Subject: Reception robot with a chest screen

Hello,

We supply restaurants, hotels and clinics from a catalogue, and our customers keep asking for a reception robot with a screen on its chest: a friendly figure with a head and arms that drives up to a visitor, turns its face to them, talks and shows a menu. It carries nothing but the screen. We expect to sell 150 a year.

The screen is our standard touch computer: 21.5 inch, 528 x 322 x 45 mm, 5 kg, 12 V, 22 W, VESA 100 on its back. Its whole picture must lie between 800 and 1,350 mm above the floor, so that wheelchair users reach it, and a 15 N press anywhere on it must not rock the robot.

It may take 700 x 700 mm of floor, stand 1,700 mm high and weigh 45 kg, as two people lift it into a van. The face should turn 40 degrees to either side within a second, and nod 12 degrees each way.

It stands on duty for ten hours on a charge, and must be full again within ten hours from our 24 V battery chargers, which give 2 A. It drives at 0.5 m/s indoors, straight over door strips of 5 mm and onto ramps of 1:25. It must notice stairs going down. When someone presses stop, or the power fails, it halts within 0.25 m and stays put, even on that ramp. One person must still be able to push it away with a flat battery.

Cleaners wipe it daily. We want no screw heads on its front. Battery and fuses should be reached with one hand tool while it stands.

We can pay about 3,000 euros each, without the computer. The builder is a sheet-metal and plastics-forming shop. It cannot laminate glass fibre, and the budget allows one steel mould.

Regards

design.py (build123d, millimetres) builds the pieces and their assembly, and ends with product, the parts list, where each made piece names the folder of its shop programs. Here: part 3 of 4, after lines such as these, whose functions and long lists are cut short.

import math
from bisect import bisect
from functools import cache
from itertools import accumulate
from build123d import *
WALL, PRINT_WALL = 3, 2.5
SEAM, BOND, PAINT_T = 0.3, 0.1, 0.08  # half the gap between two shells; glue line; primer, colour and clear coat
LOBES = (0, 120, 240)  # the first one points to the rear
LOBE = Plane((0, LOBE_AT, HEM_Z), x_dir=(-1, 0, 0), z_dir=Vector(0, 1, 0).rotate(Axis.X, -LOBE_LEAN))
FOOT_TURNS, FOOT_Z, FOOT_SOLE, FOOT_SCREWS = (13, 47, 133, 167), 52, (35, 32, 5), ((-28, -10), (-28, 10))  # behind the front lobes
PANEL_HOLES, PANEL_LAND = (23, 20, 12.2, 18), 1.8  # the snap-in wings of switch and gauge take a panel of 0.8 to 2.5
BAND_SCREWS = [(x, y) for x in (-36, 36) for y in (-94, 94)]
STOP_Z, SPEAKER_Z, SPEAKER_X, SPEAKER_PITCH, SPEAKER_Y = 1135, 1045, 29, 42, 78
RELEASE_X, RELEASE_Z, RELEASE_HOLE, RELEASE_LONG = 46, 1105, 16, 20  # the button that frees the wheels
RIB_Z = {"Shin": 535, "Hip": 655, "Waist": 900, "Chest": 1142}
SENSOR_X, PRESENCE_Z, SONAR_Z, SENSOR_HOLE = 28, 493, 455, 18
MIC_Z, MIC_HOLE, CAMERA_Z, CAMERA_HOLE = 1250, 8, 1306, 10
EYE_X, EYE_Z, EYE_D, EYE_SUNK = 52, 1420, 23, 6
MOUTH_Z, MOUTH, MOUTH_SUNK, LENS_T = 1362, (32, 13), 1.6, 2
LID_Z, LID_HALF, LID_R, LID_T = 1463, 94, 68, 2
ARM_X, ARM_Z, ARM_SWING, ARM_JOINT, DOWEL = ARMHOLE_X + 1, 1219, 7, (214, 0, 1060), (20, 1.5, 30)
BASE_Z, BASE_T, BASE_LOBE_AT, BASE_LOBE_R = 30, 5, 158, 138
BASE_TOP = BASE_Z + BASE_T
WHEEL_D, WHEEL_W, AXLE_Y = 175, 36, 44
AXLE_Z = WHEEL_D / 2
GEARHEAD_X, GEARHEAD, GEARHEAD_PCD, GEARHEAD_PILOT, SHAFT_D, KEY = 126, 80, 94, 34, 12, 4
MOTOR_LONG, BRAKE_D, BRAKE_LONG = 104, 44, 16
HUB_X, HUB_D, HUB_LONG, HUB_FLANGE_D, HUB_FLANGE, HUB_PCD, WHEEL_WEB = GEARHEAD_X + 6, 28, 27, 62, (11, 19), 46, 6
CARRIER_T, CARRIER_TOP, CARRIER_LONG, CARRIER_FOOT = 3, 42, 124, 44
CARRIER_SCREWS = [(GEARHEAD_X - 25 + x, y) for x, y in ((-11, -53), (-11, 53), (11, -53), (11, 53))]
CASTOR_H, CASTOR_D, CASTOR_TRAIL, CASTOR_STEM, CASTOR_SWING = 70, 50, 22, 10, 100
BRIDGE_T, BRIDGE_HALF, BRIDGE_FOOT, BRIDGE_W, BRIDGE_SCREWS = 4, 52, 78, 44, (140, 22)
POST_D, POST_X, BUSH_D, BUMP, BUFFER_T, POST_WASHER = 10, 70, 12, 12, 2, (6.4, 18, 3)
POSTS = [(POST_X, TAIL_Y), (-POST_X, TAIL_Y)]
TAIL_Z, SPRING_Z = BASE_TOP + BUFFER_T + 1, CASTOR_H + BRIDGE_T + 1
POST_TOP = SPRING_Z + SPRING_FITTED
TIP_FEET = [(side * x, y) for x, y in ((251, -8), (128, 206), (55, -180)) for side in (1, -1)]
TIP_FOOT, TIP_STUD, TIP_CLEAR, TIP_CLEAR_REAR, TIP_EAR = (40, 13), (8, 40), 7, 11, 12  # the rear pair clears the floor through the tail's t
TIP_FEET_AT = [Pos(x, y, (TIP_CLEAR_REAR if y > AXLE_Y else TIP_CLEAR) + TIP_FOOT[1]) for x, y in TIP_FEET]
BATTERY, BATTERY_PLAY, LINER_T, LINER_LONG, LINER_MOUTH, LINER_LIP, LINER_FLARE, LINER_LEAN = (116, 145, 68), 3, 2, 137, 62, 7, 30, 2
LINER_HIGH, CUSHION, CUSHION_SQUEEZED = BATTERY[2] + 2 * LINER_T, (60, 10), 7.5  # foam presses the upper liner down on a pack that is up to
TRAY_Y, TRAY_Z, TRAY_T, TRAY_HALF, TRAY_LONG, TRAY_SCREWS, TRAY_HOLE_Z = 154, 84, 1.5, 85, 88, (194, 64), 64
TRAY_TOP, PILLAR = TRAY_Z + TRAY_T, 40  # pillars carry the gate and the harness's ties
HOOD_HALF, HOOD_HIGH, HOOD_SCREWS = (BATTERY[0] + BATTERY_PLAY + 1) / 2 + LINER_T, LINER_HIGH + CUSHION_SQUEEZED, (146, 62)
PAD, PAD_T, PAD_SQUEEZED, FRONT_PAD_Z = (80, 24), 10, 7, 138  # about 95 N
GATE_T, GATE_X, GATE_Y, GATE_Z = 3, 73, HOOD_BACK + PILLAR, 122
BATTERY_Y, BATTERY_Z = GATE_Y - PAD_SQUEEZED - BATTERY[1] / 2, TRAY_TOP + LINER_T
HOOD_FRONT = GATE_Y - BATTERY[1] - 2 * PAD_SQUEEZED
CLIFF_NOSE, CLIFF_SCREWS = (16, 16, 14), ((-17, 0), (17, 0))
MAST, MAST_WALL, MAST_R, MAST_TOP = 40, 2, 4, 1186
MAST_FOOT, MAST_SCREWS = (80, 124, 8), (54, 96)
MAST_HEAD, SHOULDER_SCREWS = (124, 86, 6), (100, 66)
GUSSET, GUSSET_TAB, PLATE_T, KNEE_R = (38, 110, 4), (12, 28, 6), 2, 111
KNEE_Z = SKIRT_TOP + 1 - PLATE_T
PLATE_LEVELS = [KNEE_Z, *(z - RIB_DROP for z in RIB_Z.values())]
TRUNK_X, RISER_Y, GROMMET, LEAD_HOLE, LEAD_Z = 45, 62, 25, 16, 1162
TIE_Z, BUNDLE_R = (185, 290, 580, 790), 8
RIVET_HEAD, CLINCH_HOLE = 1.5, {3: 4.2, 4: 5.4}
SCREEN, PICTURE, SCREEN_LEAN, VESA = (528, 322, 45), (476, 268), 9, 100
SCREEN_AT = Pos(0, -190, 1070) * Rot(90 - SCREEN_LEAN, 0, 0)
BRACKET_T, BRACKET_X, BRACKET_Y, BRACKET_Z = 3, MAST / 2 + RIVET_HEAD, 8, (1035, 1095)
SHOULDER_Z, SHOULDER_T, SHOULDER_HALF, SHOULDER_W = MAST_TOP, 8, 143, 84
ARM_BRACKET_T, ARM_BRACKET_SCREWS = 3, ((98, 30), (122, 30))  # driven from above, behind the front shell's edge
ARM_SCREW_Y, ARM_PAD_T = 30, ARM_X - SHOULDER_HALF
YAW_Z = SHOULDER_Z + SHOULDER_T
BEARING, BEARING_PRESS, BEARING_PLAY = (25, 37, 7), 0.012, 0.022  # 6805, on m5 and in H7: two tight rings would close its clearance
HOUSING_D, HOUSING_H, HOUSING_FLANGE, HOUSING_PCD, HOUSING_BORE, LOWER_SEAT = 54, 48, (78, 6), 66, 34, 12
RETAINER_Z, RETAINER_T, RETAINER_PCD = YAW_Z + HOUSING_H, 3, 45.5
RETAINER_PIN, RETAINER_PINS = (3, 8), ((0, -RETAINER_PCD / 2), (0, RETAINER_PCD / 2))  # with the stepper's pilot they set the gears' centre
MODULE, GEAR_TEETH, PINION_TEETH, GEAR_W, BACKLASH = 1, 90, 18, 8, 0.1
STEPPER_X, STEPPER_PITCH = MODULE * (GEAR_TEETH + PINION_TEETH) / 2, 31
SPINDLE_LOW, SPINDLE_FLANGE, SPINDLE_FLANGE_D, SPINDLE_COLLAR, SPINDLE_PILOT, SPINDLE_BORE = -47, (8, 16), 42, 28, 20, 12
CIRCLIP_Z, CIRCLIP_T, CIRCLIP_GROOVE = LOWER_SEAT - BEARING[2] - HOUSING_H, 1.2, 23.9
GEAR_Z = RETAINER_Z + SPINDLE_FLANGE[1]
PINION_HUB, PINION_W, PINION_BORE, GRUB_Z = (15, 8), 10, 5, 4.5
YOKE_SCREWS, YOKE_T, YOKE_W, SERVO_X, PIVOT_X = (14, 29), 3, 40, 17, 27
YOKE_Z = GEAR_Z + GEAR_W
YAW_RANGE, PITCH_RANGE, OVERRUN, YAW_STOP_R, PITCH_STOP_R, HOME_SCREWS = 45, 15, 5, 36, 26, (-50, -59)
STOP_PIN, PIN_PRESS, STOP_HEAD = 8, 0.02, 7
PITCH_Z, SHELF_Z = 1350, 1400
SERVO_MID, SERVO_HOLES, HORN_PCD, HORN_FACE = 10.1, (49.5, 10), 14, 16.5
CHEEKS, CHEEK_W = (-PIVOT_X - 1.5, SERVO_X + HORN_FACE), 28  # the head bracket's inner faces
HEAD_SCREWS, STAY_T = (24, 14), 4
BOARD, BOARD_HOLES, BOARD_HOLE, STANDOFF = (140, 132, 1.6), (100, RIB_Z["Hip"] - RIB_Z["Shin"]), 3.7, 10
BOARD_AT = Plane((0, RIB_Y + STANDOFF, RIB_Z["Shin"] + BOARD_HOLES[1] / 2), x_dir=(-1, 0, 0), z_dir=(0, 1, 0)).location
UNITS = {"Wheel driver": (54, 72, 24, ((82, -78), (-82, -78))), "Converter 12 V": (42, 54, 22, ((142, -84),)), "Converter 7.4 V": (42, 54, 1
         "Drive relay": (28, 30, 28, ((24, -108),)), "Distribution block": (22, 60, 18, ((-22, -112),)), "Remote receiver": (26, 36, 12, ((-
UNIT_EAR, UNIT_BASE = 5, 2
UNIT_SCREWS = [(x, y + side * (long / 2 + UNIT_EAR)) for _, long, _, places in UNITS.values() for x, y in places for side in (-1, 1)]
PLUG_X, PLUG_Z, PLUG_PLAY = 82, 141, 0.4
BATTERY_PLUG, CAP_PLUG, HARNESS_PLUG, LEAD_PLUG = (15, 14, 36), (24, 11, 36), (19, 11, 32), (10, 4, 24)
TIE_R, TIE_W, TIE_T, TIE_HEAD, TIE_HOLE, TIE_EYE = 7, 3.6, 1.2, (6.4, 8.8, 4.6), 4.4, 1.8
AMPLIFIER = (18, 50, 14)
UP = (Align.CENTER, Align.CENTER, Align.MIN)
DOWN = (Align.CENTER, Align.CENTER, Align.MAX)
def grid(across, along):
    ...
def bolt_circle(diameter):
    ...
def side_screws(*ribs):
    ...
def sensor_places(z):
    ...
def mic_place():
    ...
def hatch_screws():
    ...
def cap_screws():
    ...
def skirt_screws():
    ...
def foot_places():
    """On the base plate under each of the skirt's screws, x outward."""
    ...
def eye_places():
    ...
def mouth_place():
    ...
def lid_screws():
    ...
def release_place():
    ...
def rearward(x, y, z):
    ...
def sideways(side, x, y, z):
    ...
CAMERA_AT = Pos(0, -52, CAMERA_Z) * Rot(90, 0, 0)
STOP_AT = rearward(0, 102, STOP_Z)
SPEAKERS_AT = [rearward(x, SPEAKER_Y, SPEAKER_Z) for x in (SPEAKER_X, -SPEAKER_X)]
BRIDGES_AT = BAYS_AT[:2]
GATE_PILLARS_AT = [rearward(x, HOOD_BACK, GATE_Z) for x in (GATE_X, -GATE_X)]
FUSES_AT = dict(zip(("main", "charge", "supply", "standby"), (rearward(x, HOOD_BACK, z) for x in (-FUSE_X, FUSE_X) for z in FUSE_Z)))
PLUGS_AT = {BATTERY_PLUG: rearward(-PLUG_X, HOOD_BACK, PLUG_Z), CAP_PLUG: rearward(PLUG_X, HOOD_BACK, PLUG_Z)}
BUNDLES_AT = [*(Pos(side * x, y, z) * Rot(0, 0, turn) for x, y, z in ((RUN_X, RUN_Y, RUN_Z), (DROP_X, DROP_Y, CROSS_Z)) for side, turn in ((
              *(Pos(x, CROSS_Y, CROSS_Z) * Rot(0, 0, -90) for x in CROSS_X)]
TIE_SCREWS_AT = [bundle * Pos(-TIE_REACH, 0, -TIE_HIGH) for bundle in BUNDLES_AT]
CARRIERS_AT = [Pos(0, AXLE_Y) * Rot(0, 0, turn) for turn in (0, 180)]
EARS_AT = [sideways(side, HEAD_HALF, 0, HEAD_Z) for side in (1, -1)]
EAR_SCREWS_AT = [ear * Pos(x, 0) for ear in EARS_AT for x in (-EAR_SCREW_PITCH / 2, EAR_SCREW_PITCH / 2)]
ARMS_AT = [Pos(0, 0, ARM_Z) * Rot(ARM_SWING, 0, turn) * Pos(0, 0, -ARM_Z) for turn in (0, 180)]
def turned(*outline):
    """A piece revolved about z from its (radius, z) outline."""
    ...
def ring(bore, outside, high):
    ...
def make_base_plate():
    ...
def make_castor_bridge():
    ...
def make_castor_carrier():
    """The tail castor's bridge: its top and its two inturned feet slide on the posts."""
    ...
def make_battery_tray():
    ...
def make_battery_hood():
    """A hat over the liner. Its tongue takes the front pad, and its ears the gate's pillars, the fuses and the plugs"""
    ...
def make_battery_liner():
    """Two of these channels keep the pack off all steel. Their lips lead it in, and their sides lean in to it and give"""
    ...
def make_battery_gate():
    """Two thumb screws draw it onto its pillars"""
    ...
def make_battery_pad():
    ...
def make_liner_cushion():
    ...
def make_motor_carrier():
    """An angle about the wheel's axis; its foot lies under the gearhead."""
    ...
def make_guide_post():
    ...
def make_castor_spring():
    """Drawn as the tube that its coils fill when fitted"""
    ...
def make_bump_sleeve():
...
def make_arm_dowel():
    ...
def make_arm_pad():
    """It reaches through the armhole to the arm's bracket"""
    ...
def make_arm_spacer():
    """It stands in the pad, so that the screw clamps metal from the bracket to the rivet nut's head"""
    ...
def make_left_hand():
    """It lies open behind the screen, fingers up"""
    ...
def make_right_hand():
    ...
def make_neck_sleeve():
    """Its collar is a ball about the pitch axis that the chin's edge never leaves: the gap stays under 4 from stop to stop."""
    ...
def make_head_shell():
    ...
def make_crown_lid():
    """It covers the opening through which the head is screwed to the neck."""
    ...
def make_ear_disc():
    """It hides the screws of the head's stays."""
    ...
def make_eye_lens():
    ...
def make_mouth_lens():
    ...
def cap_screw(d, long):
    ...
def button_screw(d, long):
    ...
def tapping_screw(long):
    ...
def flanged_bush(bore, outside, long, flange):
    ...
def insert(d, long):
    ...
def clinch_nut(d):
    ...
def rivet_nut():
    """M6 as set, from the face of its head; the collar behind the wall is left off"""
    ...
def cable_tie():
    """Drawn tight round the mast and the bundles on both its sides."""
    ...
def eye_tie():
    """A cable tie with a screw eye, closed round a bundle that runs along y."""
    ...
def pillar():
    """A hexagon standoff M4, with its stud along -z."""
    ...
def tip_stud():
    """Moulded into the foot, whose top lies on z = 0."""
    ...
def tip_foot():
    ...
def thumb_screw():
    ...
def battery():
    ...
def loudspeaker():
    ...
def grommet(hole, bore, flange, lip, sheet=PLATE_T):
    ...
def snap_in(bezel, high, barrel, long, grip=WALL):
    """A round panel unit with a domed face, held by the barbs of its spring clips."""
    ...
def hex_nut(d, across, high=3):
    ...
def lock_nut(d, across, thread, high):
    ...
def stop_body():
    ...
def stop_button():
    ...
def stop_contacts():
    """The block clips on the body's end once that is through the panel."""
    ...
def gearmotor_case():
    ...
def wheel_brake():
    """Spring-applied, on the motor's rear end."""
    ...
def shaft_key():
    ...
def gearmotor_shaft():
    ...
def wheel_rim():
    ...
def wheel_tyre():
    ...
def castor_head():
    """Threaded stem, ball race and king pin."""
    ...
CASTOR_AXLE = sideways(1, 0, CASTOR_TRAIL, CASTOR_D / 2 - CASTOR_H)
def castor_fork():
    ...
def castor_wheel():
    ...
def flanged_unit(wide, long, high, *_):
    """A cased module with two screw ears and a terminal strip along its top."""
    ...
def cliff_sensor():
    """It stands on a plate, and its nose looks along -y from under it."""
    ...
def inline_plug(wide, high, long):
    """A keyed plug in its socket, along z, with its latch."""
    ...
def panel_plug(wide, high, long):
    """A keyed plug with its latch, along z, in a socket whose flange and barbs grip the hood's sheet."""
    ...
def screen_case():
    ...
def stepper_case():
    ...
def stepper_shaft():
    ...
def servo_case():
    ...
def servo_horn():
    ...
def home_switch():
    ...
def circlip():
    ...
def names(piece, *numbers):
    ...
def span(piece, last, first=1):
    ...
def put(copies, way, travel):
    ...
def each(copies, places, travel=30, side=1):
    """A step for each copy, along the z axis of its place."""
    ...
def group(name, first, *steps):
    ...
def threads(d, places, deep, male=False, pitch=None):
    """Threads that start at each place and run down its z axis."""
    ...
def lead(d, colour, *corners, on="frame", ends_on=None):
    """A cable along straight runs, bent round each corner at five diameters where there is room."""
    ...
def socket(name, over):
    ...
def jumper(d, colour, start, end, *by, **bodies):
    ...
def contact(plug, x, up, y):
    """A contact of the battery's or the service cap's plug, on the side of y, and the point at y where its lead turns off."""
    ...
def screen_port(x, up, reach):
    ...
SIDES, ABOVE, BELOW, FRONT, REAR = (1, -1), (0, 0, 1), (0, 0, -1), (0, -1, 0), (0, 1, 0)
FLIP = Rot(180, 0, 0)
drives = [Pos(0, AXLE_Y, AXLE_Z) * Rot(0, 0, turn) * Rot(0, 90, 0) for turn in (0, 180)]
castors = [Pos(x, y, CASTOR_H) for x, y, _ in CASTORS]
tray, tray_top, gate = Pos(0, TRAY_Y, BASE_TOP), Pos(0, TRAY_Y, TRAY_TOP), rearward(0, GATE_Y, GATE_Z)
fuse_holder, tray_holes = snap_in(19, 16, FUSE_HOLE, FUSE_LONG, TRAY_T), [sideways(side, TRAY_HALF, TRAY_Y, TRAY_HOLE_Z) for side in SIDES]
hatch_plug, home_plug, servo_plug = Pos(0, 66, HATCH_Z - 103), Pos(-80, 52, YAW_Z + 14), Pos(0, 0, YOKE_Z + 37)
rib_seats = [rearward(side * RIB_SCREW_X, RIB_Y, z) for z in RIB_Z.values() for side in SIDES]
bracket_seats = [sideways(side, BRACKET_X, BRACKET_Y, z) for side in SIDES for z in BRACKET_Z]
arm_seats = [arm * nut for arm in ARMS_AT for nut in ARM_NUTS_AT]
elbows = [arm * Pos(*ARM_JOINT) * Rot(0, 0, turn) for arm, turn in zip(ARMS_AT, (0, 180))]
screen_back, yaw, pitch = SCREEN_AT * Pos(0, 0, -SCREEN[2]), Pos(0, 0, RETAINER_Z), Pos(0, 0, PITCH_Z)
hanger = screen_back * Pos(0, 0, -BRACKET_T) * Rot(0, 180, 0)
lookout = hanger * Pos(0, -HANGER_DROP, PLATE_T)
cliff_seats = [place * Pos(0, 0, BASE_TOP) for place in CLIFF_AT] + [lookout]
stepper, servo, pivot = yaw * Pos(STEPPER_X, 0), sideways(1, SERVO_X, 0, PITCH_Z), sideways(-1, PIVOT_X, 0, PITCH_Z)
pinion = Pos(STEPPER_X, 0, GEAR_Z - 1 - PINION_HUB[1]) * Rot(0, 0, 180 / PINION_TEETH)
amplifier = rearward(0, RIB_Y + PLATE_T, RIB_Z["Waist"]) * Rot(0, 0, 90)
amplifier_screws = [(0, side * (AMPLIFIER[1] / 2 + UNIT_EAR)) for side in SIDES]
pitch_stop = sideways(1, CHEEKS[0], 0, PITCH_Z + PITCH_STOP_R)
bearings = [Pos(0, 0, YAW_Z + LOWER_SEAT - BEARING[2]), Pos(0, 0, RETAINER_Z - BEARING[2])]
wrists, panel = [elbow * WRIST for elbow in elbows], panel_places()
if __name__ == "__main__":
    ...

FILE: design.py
    wheel_face, sunk = HUB_X + HUB_FLANGE[1], Pos(0, 0, -WALL - 0.4)

    def at(places, piece, spots=((0, 0),), z=0):
        """Copies of a piece at the spots of each place."""
        return [place * Pos(x, y, z) * piece for place in places for x, y in spots]

    def on_base(unit):
        return at([Pos(0, 0, BASE_TOP)], flanged_unit(*UNITS[unit]), UNITS[unit][3])

    def on_posts(z, turn=Rot()):
        return [Pos(x, y, z) * turn for x, y in POSTS]

    assembly = Compound(children=[
        Pos(0, 0, BASE_Z) * make_base_plate(),  # Base plate-1
        *at(BRIDGES_AT, make_castor_bridge(), z=BASE_TOP),  # Castor bridge
        *at(BRIDGES_AT, button_screw(4, 8), grid(*BRIDGE_SCREWS), BASE_TOP + BRIDGE_T),  # Base screw
        castors[2] * make_castor_carrier(),  # Castor carrier-1
        *at(castors, castor_head()),  # Castor head
        *at(castors, castor_fork()),  # Castor fork
        *at([c * CASTOR_AXLE for c in castors], castor_wheel()),  # Castor wheel
        *at([c * Pos(0, 0, BRIDGE_T) for c in castors], lock_nut(CASTOR_STEM, 16, 8.4, 11.4)),  # Castor nut
        *at(on_posts(BASE_TOP), make_guide_post()),  # Guide post
        *at(on_posts(POST_TOP), ring(*POST_WASHER)),  # Post washer
        *at(on_posts(BASE_Z, FLIP) + on_posts(POST_TOP + POST_WASHER[2]), button_screw(6, 12)),  # Post screw
        *at(on_posts(BASE_TOP), make_droop_buffer()),  # Droop buffer
        *at(on_posts(SPRING_Z), make_bump_sleeve()),  # Bump sleeve
        *at(on_posts(SPRING_Z), make_castor_spring()),  # Castor spring
        *at(on_posts(CASTOR_H + BRIDGE_T) + on_posts(TAIL_Z, FLIP), flanged_bush(POST_D, BUSH_D, 7, 18)),  # Guide bush
        *at(TIP_FEET_AT, tip_foot()),  # Anti-tip foot
        *at(TIP_FEET_AT, tip_stud()),  # Anti-tip stud
        *at([Pos(0, 0, BASE_TOP)], hex_nut(TIP_STUD[0], 13, -4), TIP_FEET),  # Foot nut
        *at(drives, make_motor_carrier(), z=GEARHEAD_X),  # Motor carrier
        *at(CARRIERS_AT, button_screw(5, 8), CARRIER_SCREWS, BASE_TOP + CARRIER_T),  # Carrier screw
        *at(drives, gearmotor_case(), z=GEARHEAD_X),  # Wheel gearmotor
        *at(drives, wheel_brake(), z=GEARHEAD_X - MOTOR_LONG),  # Wheel brake
        *at(drives, gearmotor_shaft(), z=GEARHEAD_X),  # Gearmotor shaft
        *at(drives, cap_screw(5, 12), bolt_circle(GEARHEAD_PCD), GEARHEAD_X + CARRIER_T),  # Motor screw
        *at(drives, shaft_key(), z=GEARHEAD_X),  # Shaft key
        *at(drives, make_wheel_hub(), z=HUB_X),  # Wheel hub
        *at(drives, ring(5.3, 20, 3), z=HUB_X + HUB_LONG),  # Hub washer
        *at(drives, cap_screw(5, 12), z=HUB_X + HUB_LONG + 3),  # Hub screw
        *at(drives, wheel_rim(), z=wheel_face),  # Wheel rim
        *at(drives, wheel_tyre(), z=wheel_face),  # Tyre
        *at(drives, cap_screw(5, 16), bolt_circle(HUB_PCD), wheel_face + WHEEL_WEB),  # Wheel screw
        tray * make_battery_tray(),  # Battery tray-1
        *at([tray], button_screw(4, 6), grid(*TRAY_SCREWS), TRAY_T),  # Tray screw
        *at(tray_holes, grommet(LEAD_HOLE, 12, 21, 17.6, TRAY_T)),  # Tray grommet
        make_battery_hood(),  # Battery hood-1
        *at([tray_top], button_screw(4, 6), grid(*HOOD_SCREWS)[1::2], TRAY_T),  # Hood screw
        *at([Pos(0, BATTERY_Y, TRAY_TOP), Pos(0, BATTERY_Y, TRAY_TOP + LINER_HIGH) * Rot(0, 180, 0)], make_battery_liner()),  # Battery liner
        *at([tray_top], make_liner_cushion(), [(0, side * (TRAY_LONG / 2 - 7)) for side in SIDES], HOOD_HIGH - (PAD_T + CUSHION_SQUEEZED) / 2),  # Liner cushion
        Pos(0, BATTERY_Y, BATTERY_Z) * battery(),  # Battery-1
        gate * make_battery_gate(),  # Battery gate-1
        *at(GATE_PILLARS_AT, thumb_screw(), z=PILLAR + GATE_T),  # Gate screw
        *at([rearward(0, HOOD_FRONT, FRONT_PAD_Z), gate * FLIP], make_battery_pad()),  # Battery pad
        *at(cliff_seats, cliff_sensor()),  # Cliff sensor
        *at(cliff_seats, button_screw(3, 6), CLIFF_SCREWS, UNIT_BASE),  # Sensor screw
        PLUGS_AT[BATTERY_PLUG] * panel_plug(*BATTERY_PLUG),  # Battery plug-1
        PLUGS_AT[CAP_PLUG] * panel_plug(*CAP_PLUG),  # Cap plug-1
        hatch_plug * inline_plug(*HARNESS_PLUG),  # Harness plug-1
        *at([home_plug, servo_plug], inline_plug(*LEAD_PLUG)),  # Lead plug
        FUSES_AT["main"] * fuse_holder,  # Fuse holder-1
        FUSES_AT["standby"] * fuse_holder,  # Standby fuse holder-1
        FUSES_AT["charge"] * fuse_holder,  # Charge fuse holder-1
        FUSES_AT["supply"] * fuse_holder,  # Supply fuse holder-1
        *at([tie * Pos(0, 0, -PILLAR) for tie in TIE_SCREWS_AT] + GATE_PILLARS_AT, pillar()),  # Pillar
        *at([bundle * Rot(0, -90, 0) * FLIP for bundle in BUNDLES_AT], eye_tie()),  # Harness tie
        *at(TIE_SCREWS_AT, button_screw(4, 8), z=TIE_EYE),  # Tie screw
        *at([BOARD_AT], ring(3, CLINCH_HOLE[4], STANDOFF), grid(*BOARD_HOLES), -STANDOFF),  # Board standoff
        BOARD_AT * make_controller_board(),  # Controller board-1
        *at([BOARD_AT], button_screw(3, 6), grid(*BOARD_HOLES), BOARD[2]),  # Board screw
        *on_base("Wheel driver"),  # Wheel driver
        *on_base("Converter 12 V"),  # Converter 12 V
        *on_base("Converter 7.4 V"),  # Converter 7.4 V
        *on_base("Drive relay"),  # Drive relay
        *on_base("Distribution block"),  # Distribution block
        *on_base("Remote receiver"),  # Remote receiver
        *at([Pos(0, 0, BASE_TOP)], button_screw(3, 6), UNIT_SCREWS, UNIT_BASE),  # Unit screw
        amplifier * flanged_unit(*AMPLIFIER),  # Amplifier-1
        *at([amplifier], button_screw(3, 6), amplifier_screws, UNIT_BASE),  # Unit screw
        *at([amplifier * Pos(x, y, -PLATE_T) * FLIP for x, y in amplifier_screws], clinch_nut(3)),  # Clinch nut M3
        *at([Pos(x, y, KNEE_Z) * FLIP for x, y in BAND_SCREWS] + at([tray_top], FLIP, grid(*HOOD_SCREWS), -TRAY_T) + at(GATE_PILLARS_AT, FLIP, z=-TRAY_T), clinch_nut(4)),  # Clinch nut M4
        make_mast(),  # Mast-1
        Pos(0, 0, BASE_TOP) * make_mast_foot(),  # Mast foot-1
        *at([Pos(0, 0, BASE_Z) * FLIP], button_screw(8, 12), grid(*MAST_SCREWS)),  # Mast screw
        *at([Rot(0, 0, side * 90) * Pos(MAST / 2, GUSSET[2] / 2, BASE_TOP + MAST_FOOT[2]) * Rot(90, 0, 0) for side in SIDES], make_gusset()),  # Gusset
        Pos(0, 0, KNEE_Z) * make_knee_plate(),  # Knee plate-1
        *at([Pos(0, 0, z) for z in PLATE_LEVELS[1:]], make_rib_plate()),  # Rib plate
        Pos(0, 0, MAST_TOP - MAST_HEAD[2]) * make_mast_head(),  # Mast head-1
        *at([*(Pos(0, 0, z) for z in PLATE_LEVELS), Pos(0, RISER_Y, KNEE_Z)], grommet(GROMMET, 19, 31, 28), ((TRUNK_X, 0), (-TRUNK_X, 0))),  # Grommet
        rearward(0, MAST / 2 - MAST_WALL, LEAD_Z) * grommet(LEAD_HOLE, 12, 21, 17.6),  # Mast grommet-1
        *at([Pos(0, 0, z) for z in TIE_Z], cable_tie()),  # Cable tie
        *at(bracket_seats + [seat * Pos(0, 0, RIVET_HEAD) for seat in arm_seats], rivet_nut()),  # Rivet nut
        screen_back * make_left_screen_bracket(),  # Left screen bracket-1
        screen_back * make_right_screen_bracket(),  # Right screen bracket-1
        *at(bracket_seats, cap_screw(6, 16), z=BRACKET_T),  # Bracket screw
        SCREEN_AT * screen_case(),  # Touch computer-1
        SCREEN_AT * Pos(0, 0, -4) * Box(*PICTURE, 3, align=UP),  # Display panel-1
        *at([hanger], button_screw(4, 10), grid(VESA, VESA)[1::2]),  # Screen screw
        hanger * make_sensor_hanger(),  # Sensor hanger-1
        *at([hanger], button_screw(4, 12), grid(VESA, VESA)[::2], PLATE_T),  # Hanger screw
        Pos(0, 0, SHOULDER_Z) * make_shoulder_plate(),  # Shoulder plate-1
        *at([Pos(0, 0, YAW_Z)], button_screw(6, 16), grid(*SHOULDER_SCREWS)),  # Shoulder screw
        Pos(0, 0, YAW_Z) * make_yaw_housing(),  # Yaw housing-1
        *at([Pos(0, 0, YAW_Z)], cap_screw(4, 12), bolt_circle(HOUSING_PCD), HOUSING_FLANGE[1]),  # Housing screw
        *at(bearings, ring(29, BEARING[1], BEARING[2])),  # Yaw bearing outer ring
        *at(bearings, ring(BEARING[0], 28.8, BEARING[2])),  # Yaw bearing inner ring
        yaw * make_bearing_retainer(),  # Bearing retainer-1
        *at([yaw], button_screw(3, 8), bolt_circle(RETAINER_PCD), RETAINER_T),  # Retainer screw
        *at([yaw], Cylinder(RETAINER_PIN[0] / 2, RETAINER_PIN[1], align=UP), RETAINER_PINS, RETAINER_T - RETAINER_PIN[1]),  # Retainer dowel
        yaw * make_neck_shaft(),  # Neck shaft-1
        yaw * Pos(0, 0, CIRCLIP_Z - CIRCLIP_T - 0.1) * circlip(),  # Circlip-1
        Pos(0, 0, YOKE_Z - 1) * flanged_bush(10, SPINDLE_BORE, 7, 18),  # Lead bush-1
        stepper * stepper_case(),  # Yaw stepper-1
        stepper * Rot(0, 0, 180 / PINION_TEETH) * stepper_shaft(),  # Yaw stepper shaft-1
        *at([stepper], button_screw(3, 6), grid(STEPPER_PITCH, STEPPER_PITCH), RETAINER_T),  # Stepper screw
        pinion * make_yaw_pinion(),  # Yaw pinion-1
        pinion * sideways(1, 7, 0, GRUB_Z) * Cylinder(3 / 2, 5, align=DOWN),  # Pinion set screw-1
        Pos(0, 0, GEAR_Z) * make_yaw_gear(),  # Yaw gear-1
        yaw * Pos(-YAW_STOP_R, 0) * Cylinder(STOP_PIN / 2, 24, align=UP),  # Yaw stop pin-1
        yaw * Pos(0, 0, RETAINER_T) * home_switch(),  # Home switch-1
        *at([yaw], button_screw(3, 10), [(x, 0) for x in HOME_SCREWS], RETAINER_T + 7),  # Switch screw
        Pos(0, 0, YOKE_Z) * make_servo_cheek(),  # Servo cheek-1
        Pos(0, 0, YOKE_Z) * make_pivot_cheek(),  # Pivot cheek-1
        *at([Pos(0, 0, YOKE_Z)], cap_screw(3, 16), grid(*YOKE_SCREWS), YOKE_T),  # Yoke screw
        servo * servo_case(),  # Pitch servo-1
        servo * servo_horn(),  # Pitch servo horn-1
        *at([servo * Pos(-SERVO_MID, 0)], ring(3.2, 7, 0.5), grid(*SERVO_HOLES), 2.5),  # Servo washer
        *at([servo * Pos(-SERVO_MID, 0)], button_screw(3, 6), grid(*SERVO_HOLES), 3),  # Servo screw
        pitch * make_head_bracket(),  # Head bracket-1
        *at([servo], button_screw(3, 6), bolt_circle(HORN_PCD), HORN_FACE + YOKE_T),  # Horn screw
        sideways(1, CHEEKS[0], 0, PITCH_Z) * flanged_bush(5, 7, 5, 11),  # Pitch bush-1
        pivot * turned((0, -8), (2, -8), (2, 0), (2.5, 0), (2.5, 6), (4.5, 6), (4.5, 10), (0, 10)),  # Pitch pivot screw-1
        pitch_stop * cap_screw(4, 10),  # Pitch stop screw-1
        *at([place * Pos(0, 0, -YOKE_T) * FLIP for place in (pivot, pitch_stop)], lock_nut(4, 7, 3.2, 5)),  # Pitch nut
        make_head_shell(),  # Head shell-1
        *at([Pos(), Rot(0, 0, 180)], make_head_stay()),  # Head stay
        *at(EAR_SCREWS_AT, button_screw(4, 8)),  # Ear screw
        *at([Pos(0, 0, SHELF_Z)], button_screw(3, 8), grid(*HEAD_SCREWS), STAY_T),  # Head screw
        make_crown_lid(),  # Crown lid-1
        *at(lid_screws(), button_screw(3, 6), z=LID_T + BOND),  # Lid screw
        *at(EARS_AT, make_ear_disc()),  # Ear disc
        *at(eye_places(), make_eye_lens(), z=BOND - EYE_SUNK),  # Eye lens
        mouth_place() * Pos(0, 0, -MOUTH_SUNK - LENS_T) * make_mouth_lens(),  # Mouth lens-1
        make_neck_sleeve(),  # Neck sleeve-1
        CAMERA_AT * snap_in(14, 1, CAMERA_HOLE, 12, 7),  # Camera-1
        make_skirt(),  # Skirt-1
        *at([Rot(0, 0, turn) for turn in LOBES], make_lobe_rim()),  # Lobe rim
        *at([Rot(0, 0, turn) for turn in LOBES[1:]], make_lobe_cap()),  # Lobe cap
        make_service_cap(),  # Service cap-1
        *at(foot_places(), make_skirt_foot()),  # Skirt foot

        *at(foot_places(), button_screw(4, 10), FOOT_SCREWS, FOOT_SOLE[2]),  # Foot screw
        *at(skirt_screws(), button_screw(4, 10)),  # Skirt screw
        make_knee_band(),  # Knee band-1
        *at([Pos(0, 0, KNEE_Z + PLATE_T)], button_screw(4, 10), BAND_SCREWS, 5),  # Band screw
        make_front_leg_shell(),  # Front leg shell-1
        make_rear_leg_shell(),  # Rear leg shell-1
        make_front_torso_shell(),  # Front torso shell-1
        make_rear_torso_shell(),  # Rear torso shell-1
        make_shin_rib(),  # Shin rib-1
        make_hip_rib(),  # Hip rib-1
        make_waist_rib(),  # Waist rib-1
        make_chest_rib(),  # Chest rib-1
        *at([Pos(), Rot(0, 0, 180)], make_leg_strip()),  # Leg strip
        *at([Pos(), Rot(0, 0, 180)], make_waist_strip()),  # Waist strip
        make_front_hip_strip(),  # Front hip strip-1
        make_rear_hip_strip(),  # Rear hip strip-1
        *at([Pos(), Rot(0, 0, 180)], make_shoulder_strip()),  # Shoulder strip
        *at(rib_seats, button_screw(4, 10), z=PLATE_T),  # Rib screw
        *at(side_screws(*RIB_Z), button_screw(4, 10)),  # Shell screw
        *at([*rib_seats, *(p * sunk for p in side_screws(*RIB_Z) + skirt_screws())], insert(4, 6)),  # Insert M4
        make_hatch_frame(),  # Hatch frame-1
        make_back_hatch(),  # Back hatch-1
        *at(hatch_screws(), button_screw(3, 8)),  # Hatch screw
        *at([p * sunk for p in hatch_screws()], insert(3, 4)),  # Insert M3
        *at(cap_screws(), button_screw(3, 8), z=PAINT_T),  # Cap screw
        *at([*(p * Pos(0, 0, -WALL - BOND) for p in cap_screws()), *lid_screws()], insert(3, 3), z=-BOND),  # Short insert
        *at(ARMS_AT, make_upper_arm()),  # Upper arm
        *at([arm * sideways(-1, -ARM_X, 0, ARM_Z) for arm in ARMS_AT], make_arm_pad()),  # Arm pad
        *at(arm_seats, make_arm_spacer(), z=RIVET_HEAD),  # Arm spacer
        *at(elbows, make_arm_dowel(), z=-DOWEL[2] / 2),  # Arm dowel
        *at(elbows, make_forearm()),  # Forearm
        wrists[0] * make_left_hand(),  # Left hand-1
        wrists[1] * make_right_hand(),  # Right hand-1
        Pos(0, 0, YAW_Z) * make_left_arm_bracket(),  # Left arm bracket-1
        Pos(0, 0, YAW_Z) * make_right_arm_bracket(),  # Right arm bracket-1
        *at(arm_seats, cap_screw(6, 25), z=ARM_PAD_T + ARM_BRACKET_T),  # Arm screw
        *at([Pos(0, 0, YAW_Z)], cap_screw(5, 12), [(side * x, y) for side in SIDES for x, y in ARM_BRACKET_SCREWS], ARM_BRACKET_T),  # Arm bracket screw
        *at(sensor_places(PRESENCE_Z), snap_in(26, 2.5, SENSOR_HOLE, 26)),  # Presence sensor
        *at(sensor_places(SONAR_Z), snap_in(21, 2, SENSOR_HOLE, 18)),  # Ultrasonic sensor
        mic_place() * snap_in(10, 1, MIC_HOLE, 10),  # Microphone-1
        STOP_AT * stop_body(),  # Emergency stop body-1
        STOP_AT * stop_button(),  # Emergency stop button-1
        STOP_AT * stop_contacts(),  # Emergency stop contacts-1
        STOP_AT * Pos(0, 0, -WALL) * FLIP * ring(22, 29, 6),  # Stop nut-1
        release_place() * snap_in(19, 4, RELEASE_HOLE, RELEASE_LONG),  # Brake release button-1
        *at(SPEAKERS_AT, loudspeaker()),  # Loudspeaker
        *at([p * FLIP for p in SPEAKERS_AT], tapping_screw(9.5), grid(SPEAKER_PITCH, SPEAKER_PITCH), 0.8),  # Speaker screw
        panel[0] * snap_in(26, 4, PANEL_HOLES[0], 25, 2.5),  # Main switch-1
        panel[1] * snap_in(23, 2, PANEL_HOLES[1], 18, 2.5),  # Charge gauge-1
        panel[2] * turned((0, -14), (6, -14), (6, 0), (6.9, 0), (6.9, 2), (3.15, 2), (3.15, -8), (1.2, -8), (1.2, 0), (0, 0)),  # Charging socket-1
        panel[2] * Pos(0, 0, -WALL - SEAM) * hex_nut(12, 14, 4.3),  # Socket nut-1
        panel[3] * snap_in(21, 2, PANEL_HOLES[3], 14),  # Tail sensor-1
    ])

    WHITE, BLUE, BLACK = "#f4f4f2 paint", "#19b2e0 paint", "black paint"
    STEEL, SHEET, ALUMINIUM = "mild steel S235", "steel DC01", "aluminium 6061-T6"
    made = [
        (STEEL, "zinc steel", ["Motor carrier", "Bearing retainer", "Battery gate"]),
        # The bent pieces of S355 are of its cold-forming grade, S355MC to EN 10149-2
        ("structural steel S355", "zinc steel", ["Base plate", "Castor bridge", "Castor carrier", "Left arm bracket", "Right arm bracket", "Servo cheek", "Pivot cheek", "Head bracket", "Head stay"]),
        (STEEL, BLACK, ["Mast", "Mast foot", "Mast head", "Gusset", "Knee plate", "Rib plate", "Left screen bracket", "Right screen bracket", "Sensor hanger"]),
        (SHEET, "zinc steel", ["Battery tray", "Battery hood"]),
        (ALUMINIUM, "aluminium", ["Wheel hub", "Shoulder plate", "Yaw housing", "Neck shaft", "Yaw gear", "Arm spacer"]),
        ("brass C360", "brass", ["Yaw pinion"]),
        ("stainless steel 303", "stainless steel", ["Guide post"]),
        ("stainless steel 304", "stainless steel", ["Castor spring"]),
        ("acetal (POM)", "white plastic", ["Bump sleeve"]),
        ("rubber EPDM", "black rubber", ["Droop buffer"]),
        ("foam", "black foam", ["Battery pad", "Liner cushion"]),
        ("acrylic", "black plastic", ["Eye lens", "Mouth lens"]),
        ("FR4", "green plastic", ["Controller board"]),
        ("ABS", WHITE, ["Skirt", "Lobe cap", "Service cap", "Front leg shell", "Rear leg shell"]),
        ("ABS", BLUE, ["Front torso shell", "Rear torso shell", "Crown lid", "Lobe rim"]),
        ("ABS", "white plastic", ["Battery liner", "Arm pad", "Arm dowel", "Leg strip", "Waist strip", "Front hip strip", "Rear hip strip", "Shoulder strip"]),
        ("PA6", WHITE, ["Head shell", "Upper arm", "Forearm"]),
        ("PA12", WHITE, ["Ear disc", "Left hand", "Right hand"]),
        ("PA12", BLUE, ["Neck sleeve", "Knee band", "Back hatch"]),
        ("PA12", "light grey plastic", ["Skirt foot", "Shin rib", "Hip rib", "Waist rib", "Chest rib", "Hatch frame"]),
    ]
    # Screws that join metal to metal are set with medium thread lock; those through shells are not, as it cracks ABS.
    standard = {
        "ISO4762 M3x16": ["Yoke screw"], "ISO4762 M4x10": ["Pitch stop screw"], "ISO4762 M4x12": ["Housing screw"],
        "ISO4762 M5x12": ["Motor screw", "Hub screw", "Arm bracket screw"], "ISO4762 M5x16": ["Wheel screw"], "ISO4762 M6x16": ["Bracket screw"], "ISO4762 M6x25": ["Arm screw"],
        "ISO7380 M3x6": ["Board screw", "Unit screw", "Sensor screw", "Stepper screw", "Servo screw", "Horn screw", "Lid screw"],
        "ISO7380 M3x8": ["Retainer screw", "Head screw", "Hatch screw", "Cap screw"], "ISO7380 M3x10": ["Switch screw"],
        "ISO7380 M4x6": ["Tray screw", "Hood screw"], "ISO7380 M4x8": ["Base screw", "Ear screw", "Tie screw"], "ISO7380 M4x12": ["Hanger screw"],
        "ISO7380 M4x10": ["Screen screw", "Foot screw", "Skirt screw", "Band screw", "Rib screw", "Shell screw"],
        "ISO7380 M5x8": ["Carrier screw"], "ISO7380 M6x12": ["Post screw"], "ISO7380 M6x16": ["Shoulder screw"], "ISO7380 M8x12": ["Mast screw"],
        "ISO10511 M4": ["Pitch nut"], "ISO7040 M10": ["Castor nut"], "CLINCH M3": ["Clinch nut M3"], "CLINCH M4": ["Clinch nut M4"], "ISO7089 M3": ["Servo washer"],
        "TAPPING 2.9x9.5": ["Speaker screw"], "ISO4026 M3x5": ["Pinion set screw"], "ISO2338 8x24": ["Yaw stop pin"], "ISO2338 3x8": ["Retainer dowel"],
        "INSERT M3x3": ["Short insert"], "INSERT M3x4": ["Insert M3"], "INSERT M4x6": ["Insert M4"], "ISO4035 M8": ["Foot nut"],
        "BEARING 6805": ["Yaw bearing outer ring", "Yaw bearing inner ring"],
    }
    GEARMOTOR = "brushless gear motor 80 mm, 24 V, 60 W, 3000 rpm, gearbox 50:1, 60 rpm, 8 N m, with Hall encoder and power-off brake 0.2 N m, coil 12 V 4 W"
    CASTOR = "light swivel castor for 40 kg with a rubber wheel 50 x 18, 70 high, stem M10 x 15"
    WHEEL = "drive wheel 175 x 36, solid rubber on an aluminium disc, pilot 28, four holes"
    FOOT = "levelling foot, fixed base M8 x 40, base 40, 120 kg"
    COMPUTER = "touch computer 21.5 inch, 1920 x 1080, 12 V 22 W, with wireless network, USB and RS-232, VESA 100"
    STEPPER = "two-phase stepper motor NEMA 17, 40 long, 12 V supply, 1.7 A, 0.42 N m, D shaft 5"  # run at 1.2 A, where it holds 0.3 N m
    SERVO = "hobby servo standard 65 g, digital, 7.4 V, 3.2 N m, with potentiometer and round horn"
    STOP = "emergency stop button 22 mm, 40 mm head, twist release, 1 NC, plastic body"
    # name: what is bought, material, finish, grams, threads
    units = {
        "Wheel gearmotor": (GEARMOTOR, "aluminium", "dark grey paint", 2050, threads(5, [Pos(x, y) for x, y in bolt_circle(GEARHEAD_PCD)], 12)),
        "Gearmotor shaft": (GEARMOTOR, "steel", "steel", 60, threads(5, [Pos(0, 0, HUB_X - GEARHEAD_X + HUB_LONG - 1)], 13)),
        "Wheel brake": (GEARMOTOR, "steel", "blackened steel", 170),
        "Shaft key": ("parallel key DIN6885 A 4 x 4 x 22, steel C45", "steel C45", "steel", 3),
        "Hub washer": ("shaft end washer 5.3 x 20 x 3", "steel", "zinc steel", 7),
        "Post washer": ("thick washer 6.4 x 18 x 3", "steel", "zinc steel", 5),
        "Board standoff": ("self-clinching standoff M3 x 10 with a heavy wall, for a 5.4 hole", "steel", "zinc steel", 1.3, threads(3, [Pos(0, 0, STANDOFF)], STANDOFF)),
        "Wheel rim": (WHEEL, "aluminium", "aluminium", 290), "Tyre": (WHEEL, "rubber", "black rubber", 310),
        "Castor head": (CASTOR, "zinc steel", "zinc steel", 37, threads(CASTOR_STEM, [Pos(0, 0, 15)], 15, male=True, pitch=1.5)),
        "Castor fork": (CASTOR, "zinc steel", "zinc steel", 57), "Castor wheel": (CASTOR, "rubber", "grey rubber", 32),
        "Guide bush": ("flanged plain bush 10 x 12 x 7, flange 18, plastic", "acetal (POM)", "dark grey plastic", 0.6),
        "Lead bush": ("flanged cable bush 10 x 12 x 7, flange 18, nylon", "pa6", "black plastic", 0.5),
        "Pitch bush": ("flanged plain bush 5 x 7 x 5, flange 11, plastic", "acetal (POM)", "dark grey plastic", 0.2),
        "Pitch pivot screw": ("M4 pivot screw with a ground shoulder 5 x 6", "steel", "blackened steel", 3.4, threads(4, [Pos(0, 0, -2)], 6, male=True)),
        "Circlip": ("external circlip DIN471 25 x 1.2", "spring steel", "blackened steel", 2),
        "Rivet nut": ("steel rivet nut M6 for walls to 3 mm", "steel", "zinc steel", 4, threads(6, [Pos(0, 0, -6.2)], 6.5)),
        "Grommet": ("open push-in rubber grommet, groove 25 x 2, bore 19", "rubber", "black rubber", 3),
        "Mast grommet": ("open push-in rubber grommet, groove 16 x 2, bore 12", "rubber", "black rubber", 1.5),
        "Tray grommet": ("open push-in rubber grommet, groove 16 x 1.5, bore 12", "rubber", "black rubber", 1.4),
        "Cable tie": ("nylon cable tie, 4.8 wide, 250 long", "pa66", "white plastic", 1.7),
        "Harness tie": ("cable tie 3.6 x 150, screw eye M4, nylon, 180 N", "pa66", "white plastic", 0.8),
        "Pillar": ("male-female hexagon standoff M4 x 40 + 8, 7 across flats, brass", "brass", "brass", 14.4, threads(4, [Pos(0, 0, -1.05)], 6.95, male=True) + threads(4, [Pos(0, 0, PILLAR)], 8)),
        "Anti-tip foot": (FOOT, "pa6", "black plastic", 6.1), "Anti-tip stud": (FOOT, "zinc steel", "zinc steel", 17, threads(TIP_STUD[0], [Pos(0, 0, TIP_STUD[1])], TIP_STUD[1], male=True)),
        "Gate screw": ("knurled thumb screw M4 x 10, with collar, head 16 x 9.5", "stainless steel 303", "stainless steel", 8.8, threads(4, [Pos()], 10, male=True)),
        "Battery plug": ("keyed plug with latch and snap-in panel socket, 4 poles, 30 A", "pa66", "red plastic", 12),
        "Cap plug": ("keyed plug with latch and snap-in panel socket, 10 poles, 9 A", "pa66", "white plastic", 12),
        "Harness plug": ("keyed in-line plug and socket with latch, 8 poles, 9 A", "pa66", "white plastic", 9),
        "Lead plug": ("keyed in-line plug and socket with latch, 3 poles, 5 A", "pa66", "black plastic", 1.2),
        "Battery": ("lithium battery pack 24 V 14 Ah, with protection board, thermistor and charge port", "lithium cells in pvc", "blue plastic", 2500),
        "Wheel driver": ("brushless motor driver 24 V, 5 A, 10 A peak, with Hall inputs", "aluminium", BLACK, 150),
        "Converter 12 V": ("DC-DC converter 24 V to 12 V, 8 A, with low-voltage cut-off", "aluminium", "aluminium", 90),
        "Converter 7.4 V": ("DC-DC converter 24 V to 7.4 V, 5 A", "aluminium", "aluminium", 60),
        "Drive relay": ("power relay 30 A, coil 12 V, with flange", "pbt", "black plastic", 35),
        **{name: (f"snap-in panel fuse holder with mini blade fuse {amps} A 32 V", "pbt", "black plastic", 9)
           for name, amps in (("Fuse holder", 15), ("Supply fuse holder", 5), ("Charge fuse holder", 3), ("Standby fuse holder", 1))},
        "Distribution block": ("distribution terminal block, two poles, 30 A", "pbt", "grey plastic", 45),
        "Remote receiver": ("remote control radio receiver module 2.4 GHz, 5 V", "abs", "black plastic", 12),
        "Amplifier": ("audio amplifier module 12 V, 2 x 5 W", "aluminium", BLACK, 25),
        "Touch computer": (COMPUTER, "abs and steel", "black plastic", 4050, threads(4, [Pos(x, y, -SCREEN[2]) * FLIP for x, y in grid(VESA, VESA)], 9)),
        "Display panel": (COMPUTER, "lcd panel", "#4f7fd0 plastic", 950),
        "Yaw stepper": (STEPPER, "laminated steel", BLACK, 276, threads(3, [Pos(x, y) for x, y in grid(STEPPER_PITCH, STEPPER_PITCH)], 4.5)),
        "Yaw stepper shaft": (STEPPER, "stainless steel 303", "steel", 4),
        "Pitch servo": (SERVO, "pa6, glass-filled", "black plastic", 61),
        "Pitch servo horn": (SERVO, "aluminium", "aluminium", 4, threads(3, [Pos(x, y, HORN_FACE) for x, y in bolt_circle(HORN_PCD)], 4.5)),
        "Home switch": ("inductive proximity home switch, 12 V, NPN, 2.5 mm", "pbt", "orange plastic", 6),
        "Camera": ("USB camera module 1 megapixel, 5 V, with a socket for its lead, snap-in barrel 10 with spring clips", "abs", "black plastic", 4),
        "Microphone": ("electret microphone in a snap-in holder 8 with spring clips", "abs", "dark grey plastic", 1),
        "Presence sensor": ("infrared presence sensor 5 V, snap-in barrel 18 with spring clips", "abs", "black plastic", 12),
        "Ultrasonic sensor": ("ultrasonic range sensor 5 V, 1.5 m, snap-in barrel 18 with spring clips", "abs", "#8d8a80 plastic", 10),
        "Cliff sensor": ("time-of-flight cliff and obstacle sensor, 8 x 8 zones over 60 degrees, 2 m, 5 V 60 mA, with two sockets for a serial bus", "abs", "black plastic", 9),
        "Tail sensor": ("time-of-flight cliff and obstacle sensor, 8 x 8 zones over 60 degrees, 2 m, 5 V 60 mA, snap-in barrel 18 with spring clips", "abs", "black plastic", 6),
        "Brake release button": ("round snap-in push button for a 16 hole, momentary, 1 NO, 3 A 36 V", "pa6", "black plastic", 6),
        "Emergency stop body": (STOP, "pa6", "yellow plastic", 14, threads(22, [Pos()], 13, male=True, pitch=1.5)),
        "Emergency stop button": (STOP, "pa6", "red plastic", 14), "Emergency stop contacts": ("clip-on contact block for the stop button, 1 NC, 10 A", "pa6", "grey plastic", 17),
        "Stop nut": ("panel nut M22 x 1.5", "pa6", "black plastic", 4, threads(22, [Pos(0, 0, 6)], 6, pitch=1.5)),
        "Loudspeaker": ("2 inch loudspeaker with a square frame, 4 ohm, 5 W", "zinc steel", BLACK, 110),
        "Main switch": ("round snap-in rocker switch for a 23 hole, on-off, 16 A 250 V", "pa6", "black plastic", 9),
        "Charge gauge": ("battery charge gauge 24 V, round, snap-in 20", "abs", "dark grey plastic", 8),
        "Charging socket": ("DC barrel socket, panel 5.5 x 2.5, M12, 24 V 5 A", "pa6", "black plastic", 2.5, threads(12, [Pos()], 14, male=True, pitch=1)),
        "Socket nut": ("panel nut M12 x 1", "brass", "nickel", 2, threads(12, [Pos()], 4.3, pitch=1)),
    }

    def castor_steps(n):
        return put([f"Castor {part}-{n}" for part in ("head", "fork", "wheel")], BELOW, 60), put(f"Castor nut-{n}", ABOVE, 20)

    def drive_steps(n, side):
        out = (side, 0, 0)
        return [
            group(f"drive {n}", f"Motor carrier-{n}",
                  put([f"Wheel gearmotor-{n}", f"Wheel brake-{n}", f"Gearmotor shaft-{n}"], (-side, 0, 0), 80), put(span("Motor screw", 4 * n, 4 * n - 3), out, 50),
                  put(f"Shaft key-{n}", BELOW, 15), put(f"Wheel hub-{n}", out, 40), put(f"Hub washer-{n}", out, 15), put(f"Hub screw-{n}", out, 25),
                  put([f"Wheel rim-{n}", f"Tyre-{n}"], out, 50), put(span("Wheel screw", 4 * n, 4 * n - 3), out, 40)),
            {"put": [f"@drive {n}"], "path": [[0, 0, 50], [side * 250, 0, 0]]}]

    def rib_steps(rib):
        k = list(RIB_Z).index(rib)
        return [group(f"{rib} rib", f"{rib} rib-1", put(names("Insert M4", 2 * k + 1, 2 * k + 2), REAR, 15), *each(names("Insert M4", 2 * k + 9, 2 * k + 10), side_screws(rib))),
                put(f"@{rib} rib", FRONT, 180)]

    def arm_steps(n, side, hand):
        inward, down = (-side, 0, 0), -Plane(elbows[0]).z_dir
        return [group(f"arm {n}", f"Upper arm-{n}", put(names("Rivet nut", 2 * n + 3, 2 * n + 4), inward, 25), put(f"Arm pad-{n}", inward, 15), put(names("Arm spacer", 2 * n - 1, 2 * n), inward, 15),
                      put(f"{hand} arm bracket-1", inward, 15), put(names("Arm screw", 2 * n - 1, 2 * n), inward, 80),
                      put(f"Arm dowel-{n}", down, 30), put(f"Forearm-{n}", down, 30), *each([f"{hand} hand-1"], wrists)),
                put(f"@arm {n}", REAR, 360), put(names("Arm bracket screw", 2 * n - 1, 2 * n), ABOVE, 120)]

    def sensor_lead(name, place, long, x):
        """Round the controller's lower edge, and forward beside the mast."""
        tail, start = [(place * Pos(0, 0, -long - back)).position for back in (22, 0)], socket(name, 24)
        return lead(3, "grey", *start, (x, start[1].Y, tail[0].Z), (x, -MAST, tail[0].Z), *tail)

    def pack_lead(d, colour, x, up, to, y):
        """From its plug round into the battery's rear face, over the gate."""
        return lead(d, colour, *contact(BATTERY_PLUG, x, up, y), *[(to, at, PLUG_Z + 5 + up) for at in (y, BATTERY_Y + BATTERY[1] / 2)])

    def tag(k, x, up, long, reach):
        """A tag on the back of a part in the service cap, and the point before it where its lead turns off."""
        return [(panel[k] * Pos(x, up, -long - back)).position for back in (0, reach)]

    def panel_lead(d, colour, x, up, end):
        """From the service cap's plug, in a loop that lets the cap come off, to a tag."""
        start = contact(CAP_PLUG, x, up, 251 + x / 2)
        return jumper(d, colour, start, end, (end[1].X, start[1].Y, start[1].Z))

    def under_tray(y):
        """From the battery's plug side through both of the tray's grommets."""
        return [(-side * BESIDE_TRAY, TRAY_Y + y, TRAY_HOLE_Z + 2.5) for side in SIDES]

    def lookout_lead(x, *rest):
        """From the forward cliff sensor through the chest's window to the trunk."""
        start = [(lookout * Pos(-x, 0, z)).position for z in (12, 28)]
        return lead(4, "grey", *start, screen_port(x, -40, 24)[0], screen_port(x, -40, 104)[0], (x + 2, -44, 975 + x), *rest[::-1])

    lobes = [Rot(0, 0, turn) * LOBE.location for turn in LOBES]
    BLOCK, DRIVER, RELAY, CONVERTER = "Distribution block", "Wheel driver", "Drive relay", "Converter 12 V"
    HANDS, BESIDE_TRAY, UNDER_TRAY = ("left", "right"), TRAY_HALF + 19, TRAY_HOLE_Z - 2.5 - BASE_TOP
    FUSE_HOLDERS = ["Fuse holder-1", "Charge fuse holder-1", "Supply fuse holder-1", "Standby fuse holder-1"]

    product = {
        "name": "Reception robot with chest screen",
        "yearly": 150,
        "pieces": {
            **{name: {"folder": name.lower().replace(" ", "_"), "material": material, "finish": finish} for material, finish, some in made for name in some},
            **{name: {"bought": part} for part, some in standard.items() for name in some},
            **{name: dict(zip(("bought", "material", "finish", "grams", "threads"), unit)) for name, unit in units.items()},
        },
        # The bump sleeves only stand on the bushes, loose on their posts, and are listed with the carrier
        "bodies": {
            "frame": ["Base plate-1"],
            "castor carrier": ["Castor carrier-1", "Castor head-3", "Castor nut-3", *span("Guide bush", 4), *span("Bump sleeve", 2)],
            **{f"{hand} wheel": [*(f"{piece}-{n}" for piece in ("Gearmotor shaft", "Shaft key", "Wheel hub", "Hub washer", "Hub screw", "Wheel rim", "Tyre")),
                                 *span("Wheel screw", 4 * n, 4 * n - 3)] for n, hand in enumerate(HANDS, 1)},
            **{f"castor {part} {n}": [f"Castor {part}-{n}"] for n in (1, 2, 3) for part in ("fork", "wheel")},
            "yaw rotor": ["Yaw stepper shaft-1", "Yaw pinion-1", "Pinion set screw-1"],
            "neck": ["Neck shaft-1", "Lead bush-1", *span("Yaw bearing inner ring", 2), "Circlip-1", "Yaw gear-1", "Yaw stop pin-1", "Servo cheek-1", "Pivot cheek-1", *span("Yoke screw", 4),
                     "Pitch servo-1", *span("Servo washer", 4), *span("Servo screw", 4), "Pitch pivot screw-1", "Pitch nut-1", "Lead plug-2"],
            "head": ["Head bracket-1", "Pitch servo horn-1", *span("Horn screw", 4), "Pitch bush-1", "Pitch stop screw-1", "Pitch nut-2", "Head shell-1", *span("Head screw", 4),
                     *span("Head stay", 2), *span("Ear screw", 4), "Crown lid-1", *span("Lid screw", 2), *span("Short insert", 5, 4), *span("Ear disc", 2), *span("Eye lens", 2), "Mouth lens-1"],
        },
        "joins": [
            # MIG fillet welds
            *[[copy, "Mast-1", "weld"] for copy in ("Mast foot-1", "Mast head-1", "Knee plate-1", *span("Rib plate", 4), *span("Gusset", 2))],
            *[[copy, "Mast foot-1", "weld"] for copy in span("Gusset", 2)],
            *[[copy, "Mast-1", "crimp"] for copy in span("Rivet nut", 4)],  # set after the mast is coated
            *[[copy, "Castor carrier-1", "press"] for copy in span("Guide bush", 4)],
            *[[f"Board standoff-{k + 1}", f"Rib plate-{k % 2 + 1}", "press"] for k in range(4)], *[[copy, "Rib plate-3", "press"] for copy in span("Clinch nut M3", 2)],
            *[[copy, "Knee plate-1", "press"] for copy in span("Clinch nut M4", 4)], *[[copy, "Battery tray-1", "press"] for copy in span("Clinch nut M4", 8, 5)],
            *[[copy, "Battery hood-1", "press"] for copy in span("Clinch nut M4", 10, 9)], *[[copy, "Battery tray-1", "snap"] for copy in span("Tray grommet", 2)],
            *[[f"Grommet-{k + 1}", plate, "snap"] for k, plate in enumerate(["Knee plate-1"] * 2 + sorted(span("Rib plate", 4) * 2) + ["Knee plate-1"] * 2)],
            ["Mast grommet-1", "Mast-1", "snap"], *[[copy, "Mast-1", "tie"] for copy in span("Cable tie", len(TIE_Z))],
            *[[copy, "Yaw housing-1", "glue"] for copy in span("Yaw bearing outer ring", 2)],  # medium retaining compound
            *[[copy, "Neck shaft-1", "press"] for copy in span("Yaw bearing inner ring", 2)],
            ["Circlip-1", "Neck shaft-1", "snap"],
            *[[copy, "Yaw housing-1", "press"] for copy in span("Retainer dowel", 2)], ["Yaw stop pin-1", "Yaw gear-1", "press"], ["Pitch bush-1", "Head bracket-1", "press"],
            *[[copy, "Lobe rim-1", "press"] for copy in span("Short insert", 3)], *[[copy, "Head shell-1", "press"] for copy in span("Short insert", 5, 4)],
            *[[f"Insert M4-{2 * k + n}", f"{rib} rib-1", "press"] for k, rib in enumerate(RIB_Z) for n in (1, 2, 9, 10)],
            *[[f"Insert M4-{16 + n}", f"Skirt foot-{n}", "press"] for n in (1, 2, 3, 4)],
            *[[copy, "Hatch frame-1", "press"] for copy in span("Insert M3", 4)],
            *[[f"Rivet nut-{k + 5}", f"Upper arm-{k // 2 + 1}", "crimp"] for k in range(4)],
            *[[copy, "Base plate-1", "glue"] for copy in span("Droop buffer", 2)], ["Battery pad-1", "Battery hood-1", "glue"], ["Battery pad-2", "Battery gate-1", "glue"],  # contact adhesive
            ["Battery liner-1", "Battery tray-1", "glue"], *[[copy, other, "glue"] for copy in span("Liner cushion", 2) for other in ("Battery hood-1", "Battery liner-2")],
            # methacrylate adhesive, on nylon over a primer
            *[[copy, "Skirt-1", "glue"] for copy in span("Lobe rim", 3)],
            ["Lobe cap-1", "Lobe rim-2", "glue"], ["Lobe cap-2", "Lobe rim-3", "glue"], ["Hatch frame-1", "Rear torso shell-1", "glue"],
            *[[f"{strip} strip-{n}", f"{rib} rib-1", "glue"] for strip, rib in (("Leg", "Shin"), ("Leg", "Hip"), ("Waist", "Waist")) for n in (1, 2)],
            *[[copy, "Front leg shell-1", "glue"] for copy in ("Shin rib-1", "Hip rib-1", *span("Leg strip", 2), "Front hip strip-1")],
            *[[copy, "Front torso shell-1", "glue"] for copy in ("Waist rib-1", "Chest rib-1", *span("Waist strip", 2), "Front hip strip-1", *span("Shoulder strip", 2))],
            ["Front hip strip-1", "Hip rib-1", "glue"], ["Rear hip strip-1", "Rear leg shell-1", "glue"], ["Rear hip strip-1", "Rear torso shell-1", "glue"],
            *[[f"{piece}-{n}", f"Upper arm-{n}", "glue"] for piece in ("Arm pad", "Arm dowel", "Forearm") for n in (1, 2)],
            ["Arm dowel-1", "Forearm-1", "glue"], ["Arm dowel-2", "Forearm-2", "glue"], ["Left hand-1", "Forearm-1", "glue"], ["Right hand-1", "Forearm-2", "glue"],
            *[[copy, "Head shell-1", "glue"] for copy in (*span("Ear disc", 2), *span("Eye lens", 2), "Mouth lens-1")],
            # spring clips and snap arms
            *[[copy, "Front leg shell-1", "snap"] for copy in span("Presence sensor", 2) + span("Ultrasonic sensor", 2)],
            ["Emergency stop contacts-1", "Emergency stop body-1", "snap"], ["Microphone-1", "Front torso shell-1", "snap"], ["Camera-1", "Neck sleeve-1", "snap"],
            ["Neck sleeve-1", "Front torso shell-1", "snap"], ["Neck sleeve-1", "Rear torso shell-1", "snap"],
            *[[copy, "Service cap-1", "snap"] for copy in ("Main switch-1", "Charge gauge-1", "Tail sensor-1")], ["Brake release button-1", "Back hatch-1", "snap"],
            *[[copy, "Battery hood-1", "snap"] for copy in (*FUSE_HOLDERS, "Battery plug-1", "Cap plug-1")],
        ],
        # The neck's ranges are the controller's; its hard stops lie OVERRUN beyond them.
        # The stop button, the brake release and the main switch's rocker move as sold, and are drawn without joints
        "joints": [
            *[{"name": f"{hand} wheel", "type": "hinge", "on": "frame", "moves": f"{hand} wheel", "at": [side * GEARHEAD_X, AXLE_Y, AXLE_Z], "axis": [1, 0, 0]} for side, hand in zip(SIDES, HANDS)],
            {"name": "castor suspension", "type": "slide", "on": "frame", "moves": "castor carrier", "at": castors[2].position, "axis": ABOVE, "range": [0, BUMP]},
            *[{"name": f"castor swivel {n}", "type": "hinge", "on": body, "moves": f"castor fork {n}", "at": c.position, "axis": ABOVE}
              for n, (c, body) in enumerate(zip(castors, ("frame", "frame", "castor carrier")), 1)],
            *[{"name": f"castor wheel {n}", "type": "hinge", "on": f"castor fork {n}", "moves": f"castor wheel {n}", "at": (c * CASTOR_AXLE).position, "axis": [1, 0, 0]} for n, c in enumerate(castors, 1)],
            {"name": "neck yaw", "type": "hinge", "on": "frame", "moves": "neck", "at": yaw.position, "axis": ABOVE, "range": [-YAW_RANGE, YAW_RANGE]},
            {"name": "yaw rotor", "type": "hinge", "on": "frame", "moves": "yaw rotor", "at": stepper.position, "axis": ABOVE},
            {"name": "neck pitch", "type": "hinge", "on": "neck", "moves": "head", "at": pitch.position, "axis": [1, 0, 0], "range": [-PITCH_RANGE, PITCH_RANGE]},
        ],
        "stops": [{"joint": "castor suspension", "at": 0, "between": ["Guide bush-3", "Droop buffer-1"]},
                  {"joint": "castor suspension", "at": BUMP, "between": ["Bump sleeve-1", "Post washer-1"]}],
        "couples": [{"follows": "yaw rotor", "drive": "neck yaw", "ratio": -GEAR_TEETH / PINION_TEETH, "between": ["Yaw pinion-1", "Yaw gear-1"]}],
        "springs": [{"copy": f"Castor spring-{n}", "from": ["castor carrier", [x, y, SPRING_Z]], "to": ["frame", [x, y, POST_TOP]]} for n, (x, y) in enumerate(POSTS, 1)],
        "drives": [
            *[{"joint": f"{hand} wheel", "by": [f"Wheel gearmotor-{n}", f"Gearmotor shaft-{n}"], "rated": 8, "peak": 16, "speed": 360, "brake": True} for n, hand in enumerate(HANDS, 1)],
            {"joint": "neck yaw", "by": ["Yaw stepper-1", "Yaw stepper shaft-1"], "rated": 0.7, "peak": 1.4, "speed": 60},
            {"joint": "neck pitch", "by": ["Pitch servo-1", "Pitch servo horn-1"], "rated": 1, "peak": 3.2, "speed": 30},
        ],
        "rolls": {"along": FRONT, "wheels": [["left wheel", "Tyre-1"], ["right wheel", "Tyre-2"], *[[f"castor wheel {n}", f"Castor wheel-{n}"] for n in (1, 2, 3)]]},
